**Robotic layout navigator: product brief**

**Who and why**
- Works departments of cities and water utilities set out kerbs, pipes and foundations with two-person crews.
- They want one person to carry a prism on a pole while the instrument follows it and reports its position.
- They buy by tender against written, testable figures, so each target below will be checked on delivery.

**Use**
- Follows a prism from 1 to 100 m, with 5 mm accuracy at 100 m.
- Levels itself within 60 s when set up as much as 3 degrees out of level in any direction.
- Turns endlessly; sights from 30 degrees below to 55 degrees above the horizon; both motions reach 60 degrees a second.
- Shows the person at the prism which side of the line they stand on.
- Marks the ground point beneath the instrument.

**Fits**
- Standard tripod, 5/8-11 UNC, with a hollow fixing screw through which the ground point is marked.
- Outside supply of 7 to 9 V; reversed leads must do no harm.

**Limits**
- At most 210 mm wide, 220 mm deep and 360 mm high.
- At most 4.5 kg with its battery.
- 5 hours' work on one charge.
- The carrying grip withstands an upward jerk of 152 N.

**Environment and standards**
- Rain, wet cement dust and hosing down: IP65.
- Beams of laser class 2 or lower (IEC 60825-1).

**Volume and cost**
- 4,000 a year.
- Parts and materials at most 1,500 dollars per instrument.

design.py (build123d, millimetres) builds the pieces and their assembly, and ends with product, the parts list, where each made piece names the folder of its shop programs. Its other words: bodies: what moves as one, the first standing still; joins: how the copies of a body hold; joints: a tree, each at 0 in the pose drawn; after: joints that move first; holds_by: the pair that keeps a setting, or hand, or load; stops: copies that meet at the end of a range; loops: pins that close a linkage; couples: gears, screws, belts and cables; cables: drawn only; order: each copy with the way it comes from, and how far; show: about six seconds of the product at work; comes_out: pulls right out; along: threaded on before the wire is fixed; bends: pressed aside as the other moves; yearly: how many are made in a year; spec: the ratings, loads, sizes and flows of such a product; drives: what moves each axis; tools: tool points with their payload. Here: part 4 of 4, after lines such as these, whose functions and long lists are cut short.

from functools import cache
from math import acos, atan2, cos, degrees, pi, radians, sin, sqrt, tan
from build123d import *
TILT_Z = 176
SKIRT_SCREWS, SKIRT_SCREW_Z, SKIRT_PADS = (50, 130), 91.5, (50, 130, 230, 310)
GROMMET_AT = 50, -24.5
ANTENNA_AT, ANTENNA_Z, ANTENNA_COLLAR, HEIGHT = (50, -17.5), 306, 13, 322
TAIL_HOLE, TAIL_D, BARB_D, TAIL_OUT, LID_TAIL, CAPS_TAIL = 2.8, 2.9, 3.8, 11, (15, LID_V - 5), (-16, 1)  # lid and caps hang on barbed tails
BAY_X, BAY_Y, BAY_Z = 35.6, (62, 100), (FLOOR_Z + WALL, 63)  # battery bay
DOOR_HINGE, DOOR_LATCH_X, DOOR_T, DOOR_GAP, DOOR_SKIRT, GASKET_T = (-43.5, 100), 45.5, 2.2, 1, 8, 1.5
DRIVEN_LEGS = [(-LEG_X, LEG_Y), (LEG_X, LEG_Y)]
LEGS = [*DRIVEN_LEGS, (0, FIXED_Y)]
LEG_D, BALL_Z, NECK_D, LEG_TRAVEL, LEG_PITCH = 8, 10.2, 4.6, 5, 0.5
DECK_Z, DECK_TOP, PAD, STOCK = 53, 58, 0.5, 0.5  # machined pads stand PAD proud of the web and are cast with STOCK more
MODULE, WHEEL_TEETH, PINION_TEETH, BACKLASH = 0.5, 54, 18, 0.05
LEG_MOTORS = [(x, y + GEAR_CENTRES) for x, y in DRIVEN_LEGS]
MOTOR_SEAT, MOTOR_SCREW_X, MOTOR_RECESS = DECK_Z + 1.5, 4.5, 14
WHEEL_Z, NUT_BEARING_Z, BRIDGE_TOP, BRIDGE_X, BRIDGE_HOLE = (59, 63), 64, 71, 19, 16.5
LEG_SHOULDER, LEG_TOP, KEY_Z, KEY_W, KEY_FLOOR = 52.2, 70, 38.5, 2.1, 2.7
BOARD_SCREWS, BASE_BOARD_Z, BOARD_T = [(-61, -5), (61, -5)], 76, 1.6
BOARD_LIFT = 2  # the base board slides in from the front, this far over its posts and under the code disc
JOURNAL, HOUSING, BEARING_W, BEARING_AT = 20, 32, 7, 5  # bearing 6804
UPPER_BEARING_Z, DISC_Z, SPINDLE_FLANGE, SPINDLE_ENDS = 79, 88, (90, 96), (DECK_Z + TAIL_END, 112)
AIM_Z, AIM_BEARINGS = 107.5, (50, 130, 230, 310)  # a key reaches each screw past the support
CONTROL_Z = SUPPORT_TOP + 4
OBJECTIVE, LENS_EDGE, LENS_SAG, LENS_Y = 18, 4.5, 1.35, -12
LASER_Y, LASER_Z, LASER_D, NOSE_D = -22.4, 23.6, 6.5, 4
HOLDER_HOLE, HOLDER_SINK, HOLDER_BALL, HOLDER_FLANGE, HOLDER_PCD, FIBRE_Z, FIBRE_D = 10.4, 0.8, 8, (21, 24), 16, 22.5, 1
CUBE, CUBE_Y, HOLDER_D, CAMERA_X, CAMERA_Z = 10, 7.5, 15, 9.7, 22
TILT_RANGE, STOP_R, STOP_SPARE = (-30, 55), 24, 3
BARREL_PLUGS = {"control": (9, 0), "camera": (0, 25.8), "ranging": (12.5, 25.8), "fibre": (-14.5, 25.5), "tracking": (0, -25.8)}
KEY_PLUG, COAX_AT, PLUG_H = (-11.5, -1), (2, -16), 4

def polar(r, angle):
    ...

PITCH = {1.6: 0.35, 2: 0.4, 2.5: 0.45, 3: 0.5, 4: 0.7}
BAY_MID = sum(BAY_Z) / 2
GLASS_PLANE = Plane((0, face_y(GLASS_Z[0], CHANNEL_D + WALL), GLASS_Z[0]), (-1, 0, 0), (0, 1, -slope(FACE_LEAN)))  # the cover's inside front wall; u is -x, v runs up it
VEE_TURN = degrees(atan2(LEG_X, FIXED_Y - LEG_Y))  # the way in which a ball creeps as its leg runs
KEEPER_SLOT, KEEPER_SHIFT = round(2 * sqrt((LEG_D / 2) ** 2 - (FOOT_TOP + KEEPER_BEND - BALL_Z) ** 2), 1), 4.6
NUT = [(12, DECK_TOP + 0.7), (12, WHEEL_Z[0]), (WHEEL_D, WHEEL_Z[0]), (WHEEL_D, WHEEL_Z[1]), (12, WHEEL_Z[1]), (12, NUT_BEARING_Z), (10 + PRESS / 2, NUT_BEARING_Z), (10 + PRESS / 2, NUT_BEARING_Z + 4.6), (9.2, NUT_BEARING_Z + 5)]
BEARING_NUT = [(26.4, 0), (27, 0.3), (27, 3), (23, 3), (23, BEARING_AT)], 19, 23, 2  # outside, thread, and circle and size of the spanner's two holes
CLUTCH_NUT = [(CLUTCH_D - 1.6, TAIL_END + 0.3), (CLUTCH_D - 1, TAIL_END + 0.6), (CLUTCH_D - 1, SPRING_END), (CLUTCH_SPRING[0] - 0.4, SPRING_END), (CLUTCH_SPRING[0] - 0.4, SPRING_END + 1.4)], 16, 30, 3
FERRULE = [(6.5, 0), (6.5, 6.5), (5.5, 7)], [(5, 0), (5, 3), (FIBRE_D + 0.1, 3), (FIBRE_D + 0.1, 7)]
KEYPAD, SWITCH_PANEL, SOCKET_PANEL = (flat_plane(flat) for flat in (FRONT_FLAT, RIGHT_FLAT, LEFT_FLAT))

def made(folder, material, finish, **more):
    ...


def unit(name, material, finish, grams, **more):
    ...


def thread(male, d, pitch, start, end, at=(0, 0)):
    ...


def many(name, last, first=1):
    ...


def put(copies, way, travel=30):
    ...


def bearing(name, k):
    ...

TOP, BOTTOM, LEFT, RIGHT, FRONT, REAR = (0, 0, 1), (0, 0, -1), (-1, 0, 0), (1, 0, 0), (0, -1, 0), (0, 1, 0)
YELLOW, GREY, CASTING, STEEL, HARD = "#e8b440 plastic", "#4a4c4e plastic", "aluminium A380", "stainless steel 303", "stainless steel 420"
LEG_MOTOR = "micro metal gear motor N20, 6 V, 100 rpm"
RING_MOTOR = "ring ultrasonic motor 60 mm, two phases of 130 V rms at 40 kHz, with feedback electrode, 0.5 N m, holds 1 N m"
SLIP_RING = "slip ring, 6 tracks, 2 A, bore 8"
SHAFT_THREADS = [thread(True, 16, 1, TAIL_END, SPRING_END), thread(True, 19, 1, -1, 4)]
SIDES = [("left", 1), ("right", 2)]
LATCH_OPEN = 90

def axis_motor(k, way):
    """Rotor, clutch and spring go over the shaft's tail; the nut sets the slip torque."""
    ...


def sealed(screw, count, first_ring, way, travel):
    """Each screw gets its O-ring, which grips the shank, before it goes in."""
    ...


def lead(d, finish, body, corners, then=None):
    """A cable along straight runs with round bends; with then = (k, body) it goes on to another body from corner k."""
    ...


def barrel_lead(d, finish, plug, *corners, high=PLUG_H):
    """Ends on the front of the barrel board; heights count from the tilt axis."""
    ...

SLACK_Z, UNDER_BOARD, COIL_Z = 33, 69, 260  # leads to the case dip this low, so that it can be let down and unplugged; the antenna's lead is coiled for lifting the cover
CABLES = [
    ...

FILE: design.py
    barrel_lead(1.2, "red", "ranging", (0, LASER_Y + 2, LASER_Z + 13.5), (0, -10, LASER_Z + 13.5), (BARREL_PLUGS["ranging"][0], 12, 28)),
    barrel_lead(1.2, "red", "tracking", (0, LASER_Y + 2, -LASER_Z - 13.5), (0, -10, -LASER_Z - 13.5)),
    barrel_lead(1.2, "grey", "camera", (0, CUBE_Y + 6, BARREL_PLUGS["camera"][1])),
    barrel_lead(FIBRE_D, "orange", "fibre", (0, LASER_Y + HOLDER_PCD / 2 + 2.5, FIBRE_Z), (0, -8, FIBRE_Z), (BARREL_PLUGS["fibre"][0], -4, FIBRE_Z + 1), high=FERRULE[0][-1][1]),  # the reference light
    lead(1.2, "black", "head", [(*ANTENNA_AT, ANTENNA_Z - 7), (*ANTENNA_AT, 288), (*GROMMET_AT, 278), (*GROMMET_AT, COIL_Z), (44, -38, COIL_Z), (-18, -38, COIL_Z), (-18, -14, COIL_Z), (40, -14, COIL_Z - 4), (40, -30, COIL_Z - 6),
                                (COAX_AT[0], -30, COIL_Z - 8), (*COAX_AT, 250), (*COAX_AT, CONTROL_Z + BOARD_T + 2)]),
]

product = {
    "name": "Self-levelling robotic layout navigator",
    "yearly": 4000,
    "pieces": {
        "Foot plate": made("foot_plate", CASTING, "#36383a paint"),
        "Tripod bush": made("tripod_bush", "brass C360", "brass"),
        **{f"{shape} seat": made(f"{shape.lower()}_seat", HARD, "stainless steel") for shape in ("Cone", "Vee", "Flat")},
        "Keeper": made("keeper", "stainless spring steel 301", "#2c2e30 paint", flexible=True),
        "Keeper plate": made("keeper_plate", "stainless steel 304", "#2c2e30 paint"),
        "Levelling plate": made("levelling_plate", CASTING, "aluminium"),
        "Fixed leg": made("fixed_leg", HARD, "stainless steel"),
        "Driven leg": made("driven_leg", HARD, "stainless steel", threads=[thread(True, 6, LEG_PITCH, LEG_SHOULDER, LEG_TOP)]),
        "Limit strip": made("limit_strip", "PET", "black plastic"),
        "Geared nut": made("geared_nut", "phosphor bronze", "bronze", threads=[thread(False, 6, LEG_PITCH, NUT[0][1], NUT[-1][1])]),
        "Pinion": made("pinion", "acetal (POM)", "white plastic"),
        "Nut bridge": made("nut_bridge", CASTING, "aluminium"),
        "Sensor bracket": made("sensor_bracket", "stainless steel 304", "stainless steel"),
        "Pan sleeve": made("pan_sleeve", STEEL, "stainless steel"),
        "Pan spindle": made("pan_spindle", STEEL, "stainless steel", threads=SHAFT_THREADS),
        "Bearing nut": made("bearing_nut", "brass C360", "brass", threads=[thread(False, BEARING_NUT[1], 1, 0, BEARING_AT)]),
        "Clutch nut": made("clutch_nut", "brass C360", "brass", threads=[thread(False, CLUTCH_NUT[1], 1, CLUTCH_NUT[0][0][1], CLUTCH_NUT[0][-1][1])]),
        "Clutch plate": made("clutch_plate", "stainless steel 304", "stainless steel"),
        "Clutch lining": made("clutch_lining", "PET", "white plastic"),
        "Ring hub": made("ring_hub", "brass C360", "brass"),
        "Plummet tube": made("plummet_tube", "brass C360", "brass"),
        "Platform": made("platform", CASTING, "aluminium"),
        "Support": made("support", CASTING, "aluminium"),
        "Stub shaft": made("stub_shaft", STEEL, "stainless steel", threads=SHAFT_THREADS),
        "Tilt sleeve": made("tilt_sleeve", STEEL, "stainless steel"),
        "Float sleeve": made("float_sleeve", STEEL, "stainless steel"),
        "Disc hub": made("disc_hub", STEEL, "stainless steel"),
        "Barrel": made("barrel", CASTING, "black paint"),
        "Laser holder": made("laser_holder", "brass C360", "brass"),
        "Lens cell": made("lens_cell", "aluminium 6061-T6", "black paint"),
        "Focus shim": made("focus_shim", "stainless steel 304", "stainless steel"),
        "Splitter holder": made("splitter_holder", "aluminium 6061-T6", "black paint"),
        "Fibre ferrule": made("fibre_ferrule", "brass C360", "brass"),
        "Guide bracket": made("guide_bracket", "stainless steel 304", "stainless steel"),
        "Guide holder": made("guide_holder", "PC-ABS", "black plastic"),
        "Guide lens": made("guide_lens", "acrylic", "clear"),
        "Base case": made("base_case", "PC-ABS", GREY),
        "Case lid": made("case_lid", "PC-ABS", "black plastic"),
        "Lip seal": made("lip_seal", "rubber EPDM", "black rubber"),
        "Plummet window": made("plummet_window", "acrylic", "clear"),
        "Keypad plate": made("keypad_plate", "PC-ABS", "#3c3e40 plastic"),
        "Key": made("key", "TPU", "#55585a rubber"),
        "Power key": made("power_key", "TPU", "#74c274 rubber"),
        "Switch tray": made("switch_tray", "PC-ABS", GREY),
        "Switch lid": made("switch_lid", "rubber EPDM", "#4a4c4e rubber"),
        "Socket caps": made("socket_caps", "rubber EPDM", "black rubber"),
        "Battery door": made("battery_door", "PC-ABS", GREY),
        "Door latch": made("door_latch", "acetal (POM)", GREY),
        "Door gasket": made("door_gasket", "foam", "black foam"),
        "Cover": made("cover", "PC-ABS", YELLOW),
        "Window seal": made("window_seal", "rubber EPDM", "black rubber"),
        "Guide window": made("guide_window", "acrylic", "clear"),
        "Top cap": made("top_cap", "PC-ABS", GREY),
        "Handle underside": made("handle_underside", "PC-ABS", GREY),
        "Front frame": made("front_frame", "PC-ABS", GREY),
        "Left panel": made("left_panel", "PC-ABS", GREY),
        "Right panel": made("right_panel", "PC-ABS", GREY),
        "Base board": made("base_board", "FR4", "green plastic"),
        "Key board": made("key_board", "FR4", "green plastic"),
        "Control board": made("control_board", "FR4", "green plastic"),
        "Barrel board": made("barrel_board", "FR4", "green plastic"),
        "Leg motor": unit(LEG_MOTOR, "steel", "zinc steel", 8.5, threads=[thread(False, 1.6, 0.35, 0, -1.5, (x, 0)) for x in (-MOTOR_SCREW_X, MOTOR_SCREW_X)]),
        "Leg motor shaft": unit(LEG_MOTOR, "steel", "steel", 1.5),
        "Ring motor stator": unit(RING_MOTOR, "phosphor bronze", "bronze", 52),
        "Ring motor rotor": unit(RING_MOTOR, "aluminium", "aluminium", 22),
        "Slip ring drum": unit(SLIP_RING, "brass", "gold", 8),
        "Slip ring brushes": unit(SLIP_RING, "PBT-GF30", "black plastic", 3),
        "Axis bearing inner": {"bought": "BEARING 6804"},
        "Axis bearing outer": {"bought": "BEARING 6804"},
        "Nut bearing inner": {"bought": "BEARING 6800"},
        "Nut bearing outer": {"bought": "BEARING 6800"},
        "Clutch spring": unit("wave spring washer for bearing 6204, 46.6 x 39.2 x 0.7, 160 N", "spring steel", "bright steel", 2.7, flexible=True),  # 4.2 high when free
        "Preload spring": unit("wave spring washer for bearing 6201, 31.6 x 26.4 x 0.4, 50 N", "spring steel", "bright steel", 0.7, flexible=True),  # 3 high when free
        "Thrust washer": unit("PTFE shim 6.4 x 12 x 0.5", "PTFE", "white plastic", 0.1),
        "Guide plunger": unit("ball plunger M4 x 9, slot, stainless steel, 4 to 9 N", "stainless steel", "stainless steel", 0.7, threads=[thread(True, 4, PITCH[4], -9, 0)]),
        "Code disc": unit("glass code disc 74 x 25 x 2, absolute", "glass", "chrome", 19),
        "Read head": unit("reflective optical encoder read head 3.3 V 20 mA", "PBT-GF30", "black plastic", 2),
        "Limit sensor": unit("reflective optical sensor 3.3 V 10 mA", "PBT-GF30", "black plastic", 1, threads=[{"male": False, "d": 2, "pitch": 0.4, "from": [0, 0, -4], "to": [0, 5, -4]}]),
        "Tilt sensor": unit("liquid two-axis tilt sensor 3.3 V 10 mA", "aluminium", "black paint", 25),
        "Plummet laser": unit("laser diode module 635 nm 1 mW, 3.3 V 25 mA", "brass", "brass", 3),
        "Tracking laser": unit("focusable laser diode module 785 nm, set to 25 mrad, 3.3 V 40 mA", "brass", "brass", 3),
        "Ranging laser": unit("focusable laser diode module 690 nm, set to 6 mrad, with 50 MHz modulation input, 3.3 V 40 mA", "brass", "brass", 3),
        "Send mirror": unit("knife-edge mirror prism 8 x 5", "glass", "chrome", 0.2),
        "Mirror window": unit("coated window 16 x 1.5", "glass", "clear", 0.8),
        "Objective": unit("achromat 18 mm, f 40", "glass", "clear", 4),
        "Splitter": unit("dichroic cube 10 mm, passes 690 nm and reflects 785 nm", "glass", "clear", 2.5),
        "Echo filter": unit("band-pass filter 690 nm, 8 x 1", "glass", "red plastic", 0.1),
        "Tracking camera": unit("infrared spot-tracking image sensor without lens, with 785 nm filter, 24 x 12, I2C, 3.3 V 30 mA", "FR4", "green plastic", 1.5),
        "Slit glass": unit("coated optical glass 28 x 153 x 2", "glass", "#3d2ab0 paint", 21),  # the violet is a dichroic coat that lets red and infrared through
        "Red guide lamp": {"bought": "LED 5", "finish": "red plastic"},
        "Green guide lamp": {"bought": "LED 5", "finish": "green plastic"},
        "Light pipe": unit("light pipe 3 x 5.2", "PC", "#2c2e30 plastic", 0.05),
        "Radio switch": unit("sealed panel slide switch 12 x 6, 30 V 0.1 A", "PBT-GF30", "black plastic", 1),
        "Reset button": unit("sealed panel push button 6 mm, 30 V 0.1 A", "PBT-GF30", "black plastic", 0.5),
        "Power socket": unit("sealed push-pull panel socket with a 12 mm bush, 2 poles, 4 A", "brass", "nickel", 12, threads=[thread(True, 12, 1, 0, -12)]),
        "Power socket nut": unit("thin panel nut M12x1, hexagon 14, 2 thick, brass", "brass", "nickel", 1, threads=[thread(False, 12, 1, 0, 2)]),
        "Data socket": unit("sealed push-pull panel socket with an 8 mm bush, 3 poles", "brass", "nickel", 5, threads=[thread(True, 8, 0.75, 0, -12)]),
        "Data socket nut": unit("thin panel nut M8x0.75, hexagon 10, 2 thick, brass", "brass", "nickel", 0.6, threads=[thread(False, 8, 0.75, 0, 2)]),
        "Battery": unit("lithium-ion battery pack 7.2 V 6 Ah with protection circuit and thermistor", "ABS", "black plastic", 200),
        "Battery contacts": unit("battery connector, 3 spring blades, 3 A", "PBT-GF30", "black plastic", 2),
        "Antenna": unit("sealed stub antenna 2.4 GHz with M6 stud", "TPE", "#3a3c3e plastic", 4, threads=[thread(True, 6, 0.5, 0, -7)]),
        "Antenna nut": unit("slotted round panel nut M6x0.5, 8 wide, 2 thick, brass", "brass", "nickel", 0.4, threads=[thread(False, 6, 0.5, 0, 2)]),
        "Breather": unit("capped membrane vent 12 mm for a 5 mm hole, IP67", "PA6", "#3a3c3e plastic", 0.4),
        "Grommet": unit("sealing grommet for a 7 mm hole and a 1.3 mm cable", "rubber EPDM", "black rubber", 0.4),
        "Leg gasket": unit("closed-cell EPDM sponge washer 8.4 x 14 x 1.5", "foam", "black foam", 0.03),
        "Lead liner": unit("nylon tube 7 x 9 x 47", "PA6", "white plastic", 1.3),
        "Board spacer": unit("nylon spacer 3.2 x 6 x 4", "PA6", "white plastic", 0.1),
        "Leg seal": {"bought": "ORING 8x1.5"},
        "Sealing washer": {"bought": "ORING 3x1"},
        **{name: unit("silicone O-ring 174 x 2.5, 50 Shore A", "silicone", "black rubber", 3.2) for name in ("Cover seal", "Lid seal")},
        "Stop sleeve": unit("silicone sleeve 2.5 x 5 x 5", "silicone", "black rubber", 0.1),
        "Latch screw": unit("low-head shoulder screw 4 x 4, M3", "stainless steel", "stainless steel", 1, threads=[thread(True, 3, PITCH[3], 0, -5)]),
        "Latch spring": unit("wave spring for a 6 bore and a 4 shaft, stainless, 12 N at 0.75", "stainless steel", "stainless steel", 0.012, flexible=True),  # 1.5 high when free
        **{name: unit(f"flanged button screw ISO 7380-2 M3 x {length}, A2", "stainless steel", "stainless steel", 0.9, threads=[thread(True, 3, PITCH[3], 0, -length)]) for name, length in (("Cap screw", 8), ("Case screw", 10), ("Ledge screw", 12))},
        "Panel screw": {"bought": "ISO7380 M3x8", "finish": "stainless steel"},
        "Skirt screw": {"bought": "ISO7380 M3x8", "finish": "stainless steel"},
        "Keeper screw": {"bought": "ISO4762 M2x12", "finish": "stainless steel"},
        "Hinge pin": {"bought": "ISO2338 2x10", "finish": "stainless steel"},
        **{name: {"bought": size} for size, names in {
            "ISO4762 M1.6x3": ["Motor screw"],
            "ISO4762 M2x5": ["Sensor bracket screw", "Sensor screw"],
            "ISO4762 M2x6": ["Read head screw", "Barrel board screw"],
            "ISO4762 M2x8": ["Brush screw", "Cell screw", "Collimating screw", "Camera screw"],
            "ISO4762 M2.5x6": ["Stub screw"],
            "ISO4762 M3x5": ["Guide bracket screw"],
            "ISO4762 M3x8": ["Base board screw", "Tilt sensor screw", "Sleeve screw"],
            "ISO4762 M3x10": ["Control board screw", "Tilt stator screw", "Lid screw"],
            "ISO4762 M3x12": ["Pan stator screw"],
            "ISO4762 M3x20": ["Bridge screw"],
            "ISO4762 M4x10": ["Hub screw"],
            "ISO4762 M4x12": ["Leg screw", "Support screw"],
            "ISO4026 M3x5": ["Hub set screw"],
            "ISO4026 M3x6": ["Aiming screw"],
            "TAPPING 2.2x6.5": ["Guide holder screw", "Key board screw"],
            "TAPPING 2.9x9.5": ["Handle screw"],
            "ISO2338 2x6": ["Guide pin"],
            "ISO2338 3x10": ["Dowel"],
            "ISO2338 3x12": ["Stop pin"],
            "INSERT M3x5.7": ["Panel insert", "Latch insert", "Cap insert"],
        }.items() for name in names},
    },
    "bodies": {
        "foot": ["Foot plate-1", "Tripod bush-1", "Cone seat-1", "Vee seat-1", "Flat seat-1", "Keeper-1", "Keeper plate-1", *many("Keeper screw", 6)],
        "base": ["Levelling plate-1", "Fixed leg-1", "Leg screw-1", *many("Guide pin", 2), *many("Guide plunger", 2), *many("Leg seal", 3), *many("Thrust washer", 2), *many("Nut bearing outer", 2), *many("Nut bridge", 2), *many("Bridge screw", 4),
                 *many("Leg motor", 2), *many("Motor screw", 4), *many("Sensor bracket", 2), *many("Sensor bracket screw", 4), *many("Limit sensor", 2), *many("Sensor screw", 2), "Base board-1", *many("Base board screw", 2),
                 "Pan sleeve-1", *many("Axis bearing outer", 2), "Ring motor stator-1", *many("Pan stator screw", 4), *many("Read head", 2), *many("Read head screw", 4), "Slip ring brushes-1", *many("Brush screw", 2),
                 *many("Leg gasket", 3), "Base case-1", *many("Case screw", 4), *many("Sealing washer", 10, 7), "Plummet window-1", "Keypad plate-1", *many("Key", 2), "Power key-1", *many("Light pipe", 4), "Key board-1", *many("Key board screw", 3),
                 "Switch tray-1", *many("Radio switch", 2), "Reset button-1", "Power socket-1", "Power socket nut-1", "Data socket-1", "Data socket nut-1",
                 "Battery contacts-1", *many("Hinge pin", 2), "Latch insert-1", "Latch screw-1", "Latch spring-1", "Case lid-1", "Lid seal-1", "Lip seal-1", *many("Lid screw", 4)],
        **{f"{side} leg": [f"Driven leg-{k}", f"Limit strip-{k}"] for side, k in SIDES},
        **{f"{side} nut": [f"Geared nut-{k}", f"Nut bearing inner-{k}"] for side, k in SIDES},
        **{f"{side} pinion": [f"Pinion-{k}", f"Leg motor shaft-{k}"] for side, k in SIDES},
        "door": ["Battery door-1", "Door gasket-1"],
        "latch": ["Door latch-1"],
        "battery": ["Battery-1"],
        "lid": ["Switch lid-1"],
        "caps": ["Socket caps-1"],
        "head": ["Pan spindle-1", *many("Axis bearing inner", 2), "Bearing nut-1", "Ring motor rotor-1", "Clutch lining-1", "Clutch plate-1", "Clutch spring-1", "Clutch nut-1", "Code disc-1", "Slip ring drum-1",
                 "Ring hub-1", *many("Sealing washer", 6), "Plummet laser-1", "Plummet tube-1", *many("Aiming screw", 4), "Platform-1", *many("Hub screw", 4), *many("Dowel", 3), "Cover seal-1", "Tilt sensor-1", *many("Tilt sensor screw", 2),
                 "Support-1", *many("Support screw", 4), *many("Stop pin", 2), *many("Stop sleeve", 2), "Tilt sleeve-1", "Float sleeve-1", "Preload spring-1", *many("Axis bearing outer", 4, 3), "Ring motor stator-2", *many("Tilt stator screw", 4), *many("Sleeve screw", 4),
                 *many("Read head", 4, 3), *many("Read head screw", 8, 5), *many("Board spacer", 4), "Control board-1", *many("Control board screw", 4), "Guide bracket-1", *many("Guide bracket screw", 2), "Guide holder-1", *many("Guide holder screw", 2),
                 *many("Guide lens", 2), "Green guide lamp-1", "Red guide lamp-1", "Cover-1", *many("Panel insert", 4), "Window seal-1", "Slit glass-1", "Guide window-1", "Breather-1", "Grommet-1", "Top cap-1", "Handle underside-1",
                 *many("Handle screw", 3), *many("Cap insert", 4), *many("Cap screw", 4), "Antenna-1", "Antenna nut-1", *many("Ledge screw", 2), *many("Skirt screw", 2), "Front frame-1", "Left panel-1", "Right panel-1", *many("Panel screw", 4)],
        "barrel": ["Barrel-1", "Stop pin-3", "Lens cell-1", "Focus shim-1", *many("Cell screw", 3), "Mirror window-1", "Send mirror-1", "Objective-1", *many("Laser holder", 2), "Tracking laser-1", "Ranging laser-1",
                   *many("Collimating screw", 6), "Splitter holder-1", "Splitter-1", "Echo filter-1", "Tracking camera-1", *many("Camera screw", 2), "Fibre ferrule-1", "Barrel board-1", *many("Barrel board screw", 4),
                   *many("Stub shaft", 2), *many("Stub screw", 8), *many("Axis bearing inner", 4, 3), *many("Bearing nut", 3, 2), "Ring motor rotor-2", "Clutch lining-2", "Clutch plate-2", "Clutch spring-2", "Clutch nut-2",
                   "Lead liner-1", "Disc hub-1", "Hub set screw-1", "Code disc-2"],
    },
    "joins": [
        *([a, b, "press"] for a, b in [
            ("Tripod bush-1", "Foot plate-1"), ("Dowel-1", "Pan spindle-1"), ("Dowel-2", "Platform-1"), ("Dowel-3", "Platform-1"), ("Stop pin-3", "Barrel-1"),
            ("Axis bearing outer-3", "Tilt sleeve-1"), ("Grommet-1", "Cover-1"),
            ("Lid seal-1", "Case lid-1"), ("Lip seal-1", "Case lid-1"),  # stretched over their seats
            ("Latch insert-1", "Base case-1"), *((name, "Cover-1") for name in many("Panel insert", 4)), *((name, "Top cap-1") for name in many("Cap insert", 4)),  # knurled and melted in
            *((name, "Pan spindle-1") for name in many("Axis bearing inner", 2)),  # push fits, so that the nut can set the preload
            *((f"{a}-{k}", b.format(k)) for k in (1, 2) for a, b in [
                ("Guide pin", "Levelling plate-1"), ("Pinion", "Leg motor shaft-{}"), ("Nut bearing inner", "Geared nut-{}"), ("Nut bearing outer", "Nut bridge-{}"),
                ("Axis bearing outer", "Pan sleeve-1"), ("Stop pin", "Support-1"), ("Stop sleeve", "Stop pin-{}")])]),
        *([a, b, "glue"] for a, b in [
            ("Code disc-1", "Pan spindle-1"), ("Code disc-2", "Disc hub-1"), ("Slip ring drum-1", "Ring hub-1"), ("Ring hub-1", "Pan spindle-1"), ("Plummet laser-1", "Plummet tube-1"), ("Lead liner-1", "Stub shaft-2"),
            ("Objective-1", "Lens cell-1"), ("Mirror window-1", "Lens cell-1"), ("Send mirror-1", "Mirror window-1"), ("Splitter-1", "Splitter holder-1"), ("Echo filter-1", "Splitter-1"), ("Fibre ferrule-1", "Barrel board-1"),
            ("Keeper plate-1", "Keeper-1"), *((f"{shape} seat-1", "Foot plate-1") for shape in ("Cone", "Vee", "Flat")),
            ("Tracking laser-1", "Laser holder-1"), ("Ranging laser-1", "Laser holder-2"), ("Plummet window-1", "Base case-1"), ("Keypad plate-1", "Base case-1"), ("Power key-1", "Keypad plate-1"),
            ("Switch tray-1", "Base case-1"), ("Door gasket-1", "Battery door-1"), ("Window seal-1", "Cover-1"), ("Slit glass-1", "Window seal-1"), ("Guide window-1", "Cover-1"),
            ("Clutch nut-1", "Pan spindle-1"), ("Clutch nut-2", "Stub shaft-1"), ("Bearing nut-1", "Pan spindle-1"),  # thread locker once they are set; every screw in metal has it too
            ("Green guide lamp-1", "Guide holder-1"), ("Red guide lamp-1", "Guide holder-1"), ("Battery contacts-1", "Base case-1"), ("Breather-1", "Cover-1"),
            *((name, "Switch tray-1") for name in ("Reset button-1", *many("Radio switch", 2))), *((name, "Keypad plate-1") for name in many("Light pipe", 4)),
            *((f"{a}-{k}", b.format(k)) for k in (1, 2) for a, b in [
                ("Clutch lining", "Clutch plate-{}"), ("Limit strip", "Driven leg-{}"), ("Guide lens", "Guide holder-1"), ("Key", "Keypad plate-1"), ("Hinge pin", "Base case-1")])]),
    ],
    "joints": [
        {"name": "level", "type": "ball", "on": "foot", "moves": "base", "at": [*LEGS[2], BALL_Z], "axis": list(TOP), "range": [-3, 3]},
        *({"name": f"{side} leg", "type": "slide", "on": "base", "moves": f"{side} leg", "at": [*DRIVEN_LEGS[k - 1], KEY_Z], "axis": list(BOTTOM), "range": [-LEG_TRAVEL, LEG_TRAVEL]} for side, k in SIDES),
        *({"name": f"{side} nut", "type": "hinge", "on": "base", "moves": f"{side} nut", "at": [*DRIVEN_LEGS[k - 1], NUT_BEARING_Z], "axis": list(TOP)} for side, k in SIDES),
        *({"name": f"{side} pinion", "type": "hinge", "on": "base", "moves": f"{side} pinion", "at": [*LEG_MOTORS[k - 1], DECK_Z], "axis": list(TOP)} for side, k in SIDES),
        {"name": "pan", "type": "hinge", "on": "base", "moves": "head", "at": [0, 0, UPPER_BEARING_Z], "axis": list(TOP)},
        {"name": "tilt", "type": "hinge", "on": "head", "moves": "barrel", "at": [0, 0, TILT_Z], "axis": list(LEFT), "range": list(TILT_RANGE)},
        {"name": "latch", "type": "hinge", "on": "base", "moves": "latch", "at": [DOOR_LATCH_X, BAY_Y[1], BAY_MID], "axis": list(REAR), "range": [0, LATCH_OPEN], "holds_by": ["Latch spring-1", "Door latch-1"]},
        {"name": "door", "type": "hinge", "on": "base", "moves": "door", "at": [*DOOR_HINGE, BAY_MID], "axis": list(TOP), "range": [0, 205], "after": {"latch": LATCH_OPEN}, "holds_by": "hand"},
        {"name": "battery", "type": "slide", "on": "base", "moves": "battery", "at": [0, BAY_Y[1], BAY_MID], "axis": list(REAR), "range": [0, 40], "after": {"latch": LATCH_OPEN, "door": 120}, "comes_out": True},
        # Pulled out to their barbs, lid and caps are swung aside on their tails
        {"name": "lid", "type": "slide", "on": "base", "moves": "lid", "at": list(SWITCH_PANEL.origin), "axis": list(SWITCH_PANEL.z_dir), "range": [0, TAIL_OUT], "holds_by": ["Switch lid-1", "Switch tray-1"]},
        {"name": "caps", "type": "slide", "on": "base", "moves": "caps", "at": list(SOCKET_PANEL.origin), "axis": list(SOCKET_PANEL.z_dir), "range": [0, TAIL_OUT], "holds_by": ["Socket caps-1", "Power socket-1"]},
    ],
    "loops": [{"between": ["foot", f"{side} leg"], "type": "slot", "at": [*DRIVEN_LEGS[k - 1], BALL_Z], "axis": [*polar(1, turn + 90), 0], "along": [*polar(1, turn), 0]} for (side, k), turn in zip(SIDES, (VEE_TURN, -VEE_TURN))],
    "stops": [*({"joint": f"{side} leg", "at": end, "between": [f"Driven leg-{k}", f"Guide pin-{k}"]} for side, k in SIDES for end in (-LEG_TRAVEL, LEG_TRAVEL)),
              *({"joint": "latch", "at": end, "between": ["Door latch-1", "Base case-1"]} for end in (0, LATCH_OPEN))],
    "bends": [*(["Keeper-1", leg] for leg in ("Fixed leg-1", *many("Driven leg", 2))), ["Lip seal-1", "Platform-1"]],
    "couples": [
        *({"follows": f"{side} nut", "drive": f"{side} leg", "ratio": 360 / LEG_PITCH, "between": [f"Geared nut-{k}", f"Driven leg-{k}"]} for side, k in SIDES),
        *({"follows": f"{side} pinion", "drive": f"{side} nut", "ratio": -WHEEL_TEETH / PINION_TEETH, "between": [f"Pinion-{k}", f"Geared nut-{k}"]} for side, k in SIDES),
    ],
    "drives": [
        *({"joint": f"{side} leg", "by": [f"Leg motor-{k}", f"Leg motor shaft-{k}"], "rated": 60, "peak": 150, "speed": 0.28} for side, k in SIDES),
        *({"joint": joint, "by": [f"Ring motor stator-{k}", f"Ring motor rotor-{k}"], "rated": 0.3, "peak": 0.4, "speed": 60} for joint, k in (("pan", 1), ("tilt", 2))),
    ],
    "tools": [{"on": "Objective-1", "at": [0, LENS_Y - LENS_EDGE - LENS_SAG, TILT_Z], "payload_kg": 0}],

    # Supply: the 7.2 V 6 Ah pack through a blocking transistor, or 7 to 9 V at the power socket through a diode, each with a 3 A fuse, then the power latch that the green key sets and clears.
    #   Switched rail, 7.2 V 2 A: both DRV8848 of the base board, and over the slip ring that of the control board. Dropping the latch cuts all drives.
    #   Base 3.3 V 0.2 A: levelling controller, key board, limit sensors, pan read heads. Head 3.3 V 0.8 A: radio and processor, barrel board, sensors, lamps.
    # Base board: DRV8848 no. 1 drives the leg motors and limits each to 0.15 A, about 150 N at a stop; the controller reads both currents and stops at a stall.
    #   No. 2 drives the pan motor's two phases, 1 A at most, through series filters and 1:20 transformers that are tuned to the piezo: 130 V rms at 40 kHz, led by the feedback electrode.
    #   Inputs for both limit sensors, both pan read heads, keys, radio switches, reset, thermistor and data socket.
    # Control board: the same drive for the tilt motor; inputs for both tilt read heads and the tilt sensor; transistors for plummet and guide lamps.
    # Barrel board: ranging at 30 MHz, 3 MHz and 300 kHz, in which the echo's phase is read against that of the same laser's light through the reference fibre,
    #   and the tracking laser and camera. No brakes: threads and motor friction hold.
    "cables": CABLES,
    "order": [
        {"put": ["Levelling plate-1"]},
        put(many("Leg seal", 3), BOTTOM),
        put("Fixed leg-1", BOTTOM, 50),
        *(step for side, k in SIDES for step in ({"group": f"{side} screw", "steps": [{"put": [f"Driven leg-{k}"]}, put(f"Limit strip-{k}", FRONT)]}, put(f"@{side} screw", BOTTOM, 50))),
        put("Leg screw-1", TOP),
        put(many("Guide pin", 2), REAR, 15), put("Guide plunger-1", LEFT), put("Guide plunger-2", RIGHT),
        *(put([f"Leg motor-{k}", f"Leg motor shaft-{k}"], BOTTOM, 45) for k in (1, 2)),
        put(many("Motor screw", 4), TOP),
        put(many("Thrust washer", 2), TOP),
        put(many("Geared nut", 2), TOP),
        put(many("Pinion", 2), TOP),
        *(put(bearing("Nut bearing", k), TOP) for k in (1, 2)),
        put(many("Nut bridge", 2), TOP),
        put(many("Bridge screw", 4), TOP),
        put(many("Sensor bracket", 2), BOTTOM),
        put(many("Sensor bracket screw", 4), BOTTOM),
        put(many("Limit sensor", 2), BOTTOM),
        put(many("Sensor screw", 2), FRONT),
        put(many("Read head", 2), TOP),
        put(many("Read head screw", 4), TOP),
        {"group": "spindle", "steps": [
            {"put": ["Pan spindle-1"]}, put("Code disc-1", BOTTOM, 70), put("Dowel-1", TOP),
            {"group": "upper bearing", "steps": [{"put": ["Pan sleeve-1"]}, put(bearing("Axis bearing", 2), TOP)]},
            put("@upper bearing", BOTTOM, 70),  # a tube presses on its inner ring, through the sleeve's empty lower seat
            put(bearing("Axis bearing", 1), BOTTOM, 40),  # pressed on both rings at once, with anvils behind the spindle's flange and the sleeve's
            put("Bearing nut-1", BOTTOM, 40),
            {"group": "slip ring", "steps": [{"put": ["Ring hub-1"]}, put("Slip ring drum-1", BOTTOM)]}, put("@slip ring", BOTTOM)]},
        put("@spindle", TOP, 70),
        put("Ring motor stator-1", BOTTOM, 50),
        put(many("Pan stator screw", 4), BOTTOM),
        {"put": ["Base board-1"], "path": [[0, 0, BOARD_LIFT], [0, -120, 0]]},
        put(many("Base board screw", 2), TOP),
        *axis_motor(1, BOTTOM),
        put("Slip ring brushes-1", FRONT, 20),
        put(many("Brush screw", 2), BOTTOM),
        put(many("Leg gasket", 3), BOTTOM),
        {"group": "case", "steps": [
            {"put": ["Base case-1"]}, put("Plummet window-1", BOTTOM), put("Battery contacts-1", FRONT, 15), put("Latch insert-1", REAR),
            put(["Power socket-1", "Data socket-1"], SOCKET_PANEL.z_dir), put(["Power socket nut-1", "Data socket nut-1"], -SOCKET_PANEL.z_dir, 15), put("Socket caps-1", SOCKET_PANEL.z_dir),
            {"group": "keypad", "steps": [
                {"put": ["Keypad plate-1"]}, put([*many("Key", 2), "Power key-1"], -KEYPAD.z_dir), put(many("Light pipe", 4), KEYPAD.z_dir), put("Key board-1", -KEYPAD.z_dir), put(many("Key board screw", 3), -KEYPAD.z_dir)]},
            put("@keypad", KEYPAD.z_dir),
            {"group": "switches", "steps": [{"put": ["Switch tray-1"]}, put([*many("Radio switch", 2), "Reset button-1"], SWITCH_PANEL.z_dir)]},
            put("@switches", SWITCH_PANEL.z_dir), put("Switch lid-1", SWITCH_PANEL.z_dir)]},
        put("@case", BOTTOM, 90),
        *sealed("Case screw", 4, 7, BOTTOM, 45),  # the case is still open, and its leads are now plugged in from above
        {"group": "case lid", "steps": [{"put": ["Case lid-1"]}, put("Lid seal-1", BOTTOM), put("Lip seal-1", TOP)]},
        put("@case lid", TOP, 45),
        put(many("Lid screw", 4), TOP),
        {"group": "platform", "steps": [{"put": ["Platform-1"]}, put(many("Dowel", 3, 2), TOP), put("Cover seal-1", TOP)]},
        put("@platform", TOP, 45),
        put(many("Hub screw", 4), TOP),
        {"group": "plummet", "steps": [{"put": ["Plummet tube-1"]}, put("Plummet laser-1", TOP)]},
        put("@plummet", TOP, 80),
        *(put(f"Aiming screw-{k + 1}", (*polar(1, a), 0), 10) for k, a in enumerate(AIM_BEARINGS)),
        put("Tilt sensor-1", TOP),
        put(many("Tilt sensor screw", 2), TOP),
        {"group": "support", "steps": [{"put": ["Support-1"]}, put(many("Stop pin", 2), LEFT), put(many("Stop sleeve", 2), RIGHT, 10)]},
        put("@support", TOP),
        put(many("Support screw", 4), TOP),
        {"group": "barrel", "steps": [
            {"put": ["Barrel-1"]}, put("Stop pin-3", LEFT),
            {"group": "lens", "steps": [{"put": ["Lens cell-1"]}, put("Mirror window-1", REAR), put("Send mirror-1", FRONT), put("Objective-1", REAR), put("Focus shim-1", REAR)]},
            put("@lens", FRONT), put(many("Cell screw", 3), FRONT),
            *(step for k, laser, way in ((1, "Tracking laser-1", BOTTOM), (2, "Ranging laser-1", TOP)) for step in (
                {"group": f"emitter {k}", "steps": [{"put": [f"Laser holder-{k}"]}, put(laser, way)]}, put(f"@emitter {k}", way), put(many("Collimating screw", 3 * k, 3 * k - 2), way))),
            {"group": "splitter", "steps": [{"put": ["Splitter holder-1"]}, put("Splitter-1", BOTTOM), put("Echo filter-1", REAR)]},
            put("@splitter", TOP), put("Tracking camera-1", TOP), put(many("Camera screw", 2), TOP),
            {"group": "receiver", "steps": [{"put": ["Barrel board-1"]}, put("Fibre ferrule-1", FRONT)]},
            put("@receiver", REAR), put(many("Barrel board screw", 4), REAR)]},
        put("@barrel", REAR, 80),
        put("Stub shaft-1", LEFT, 50), put(many("Stub screw", 4), LEFT, 45),
        put("Stub shaft-2", RIGHT, 50), put(many("Stub screw", 8, 5), RIGHT, 45),
        {"group": "fixed bearing", "steps": [{"put": ["Tilt sleeve-1"]}, put(bearing("Axis bearing", 3), RIGHT)]},
        put("@fixed bearing", LEFT, 40), put("Bearing nut-2", LEFT),
        {"group": "floating bearing", "steps": [{"put": ["Float sleeve-1"]}, put("Preload spring-1", LEFT), put(bearing("Axis bearing", 4), LEFT)]},
        put("@floating bearing", RIGHT, 40), put("Bearing nut-3", RIGHT),
        put("Ring motor stator-2", LEFT),
        put(many("Tilt stator screw", 4), LEFT),
        *axis_motor(2, LEFT),
        put(many("Sleeve screw", 4), RIGHT),
        put(many("Read head", 4, 3), RIGHT),
        put(many("Read head screw", 8, 5), RIGHT),
        {"group": "tilt disc", "steps": [{"put": ["Disc hub-1"]}, put("Code disc-2", LEFT)]},
        put("@tilt disc", RIGHT),
        put("Hub set screw-1", TOP, 10),
        put("Lead liner-1", RIGHT, 50),
        put(many("Board spacer", 4), TOP),
        put("Control board-1", TOP),
        put(many("Control board screw", 4), TOP),
        {"group": "guide light", "steps": [
            {"put": ["Guide holder-1"]}, put(many("Guide lens", 2), FRONT), put(["Green guide lamp-1", "Red guide lamp-1"], REAR), put("Guide bracket-1", REAR), put(many("Guide holder screw", 2), REAR)]},
        put("@guide light", TOP),
        put(many("Guide bracket screw", 2), TOP),
        {"group": "keeper", "steps": [{"put": ["Keeper-1"]}, put("Keeper plate-1", TOP)]},
        {"put": ["@keeper"], "path": [[0, -KEEPER_SHIFT, 0], [0, 0, -30]]},
        {"group": "foot", "steps": [{"put": ["Foot plate-1"]}, put(["Tripod bush-1", "Cone seat-1", "Vee seat-1", "Flat seat-1"], TOP)]},
        put("@foot", BOTTOM),
        put(many("Keeper screw", 6), BOTTOM),
        {"group": "hood", "steps": [
            {"put": ["Cover-1"]}, put(many("Panel insert", 4), FRONT), put("Breather-1", TOP), put("Grommet-1", TOP),
            *({"put": [name], "path": [list(20 * GLASS_PLANE.z_dir), [0, 0, -200]]} for name in ("Window seal-1", "Slit glass-1", "Guide window-1")),
            {"group": "handle", "steps": [{"put": ["Top cap-1"]}, put(many("Cap insert", 4), BOTTOM), put("Antenna-1", TOP), put("Antenna nut-1", BOTTOM, 40), put("Handle underside-1", BOTTOM, 50), put(many("Handle screw", 3), BOTTOM)]},
            put("@handle", TOP), *sealed("Cap screw", 4, 1, BOTTOM, 200)]},
        put("@hood", TOP, 200),
        *sealed("Ledge screw", 2, 5, TOP, 20),
        *(put(f"Skirt screw-{k + 1}", (*polar(1, a), 0)) for k, a in enumerate(SKIRT_SCREWS)),
        put("Front frame-1", FRONT, 40),
        put(["Left panel-1", "Right panel-1"], FRONT, 40),
        put(many("Panel screw", 4), FRONT),
        put("Battery-1", REAR, 45),
        {"group": "door", "steps": [{"put": ["Battery door-1"]}, put("Door gasket-1", FRONT)]},
        put("@door", REAR),
        put("Hinge pin-1", BOTTOM, 12), put("Hinge pin-2", TOP, 12),
        put("Door latch-1", REAR), put("Latch spring-1", REAR), put("Latch screw-1", REAR),
    ],
    "show": [
        {"move": {"left leg": 3, "right leg": -1}, "seconds": 0.8},
        {"move": {"left leg": 0, "right leg": 0}, "seconds": 0.8},
        {"light": True, "seconds": 0.3},
        {"move": {"pan": 60, "tilt": -30}, "seconds": 1.1},
        {"move": {"tilt": 55}, "seconds": 1.5},
        {"move": {"pan": -30, "tilt": 0}, "seconds": 1.6},
    ],
    "spec": {"size": [185, 198, HEIGHT], "grams": 4000, "volts": 7.2, "watts": 7, "ip": 65, "run_hours": 5,
             "loads": [{"on": "Handle underside-1", "newtons": 152, "way": list(TOP), "at": [0, 58, 300]}]},
}
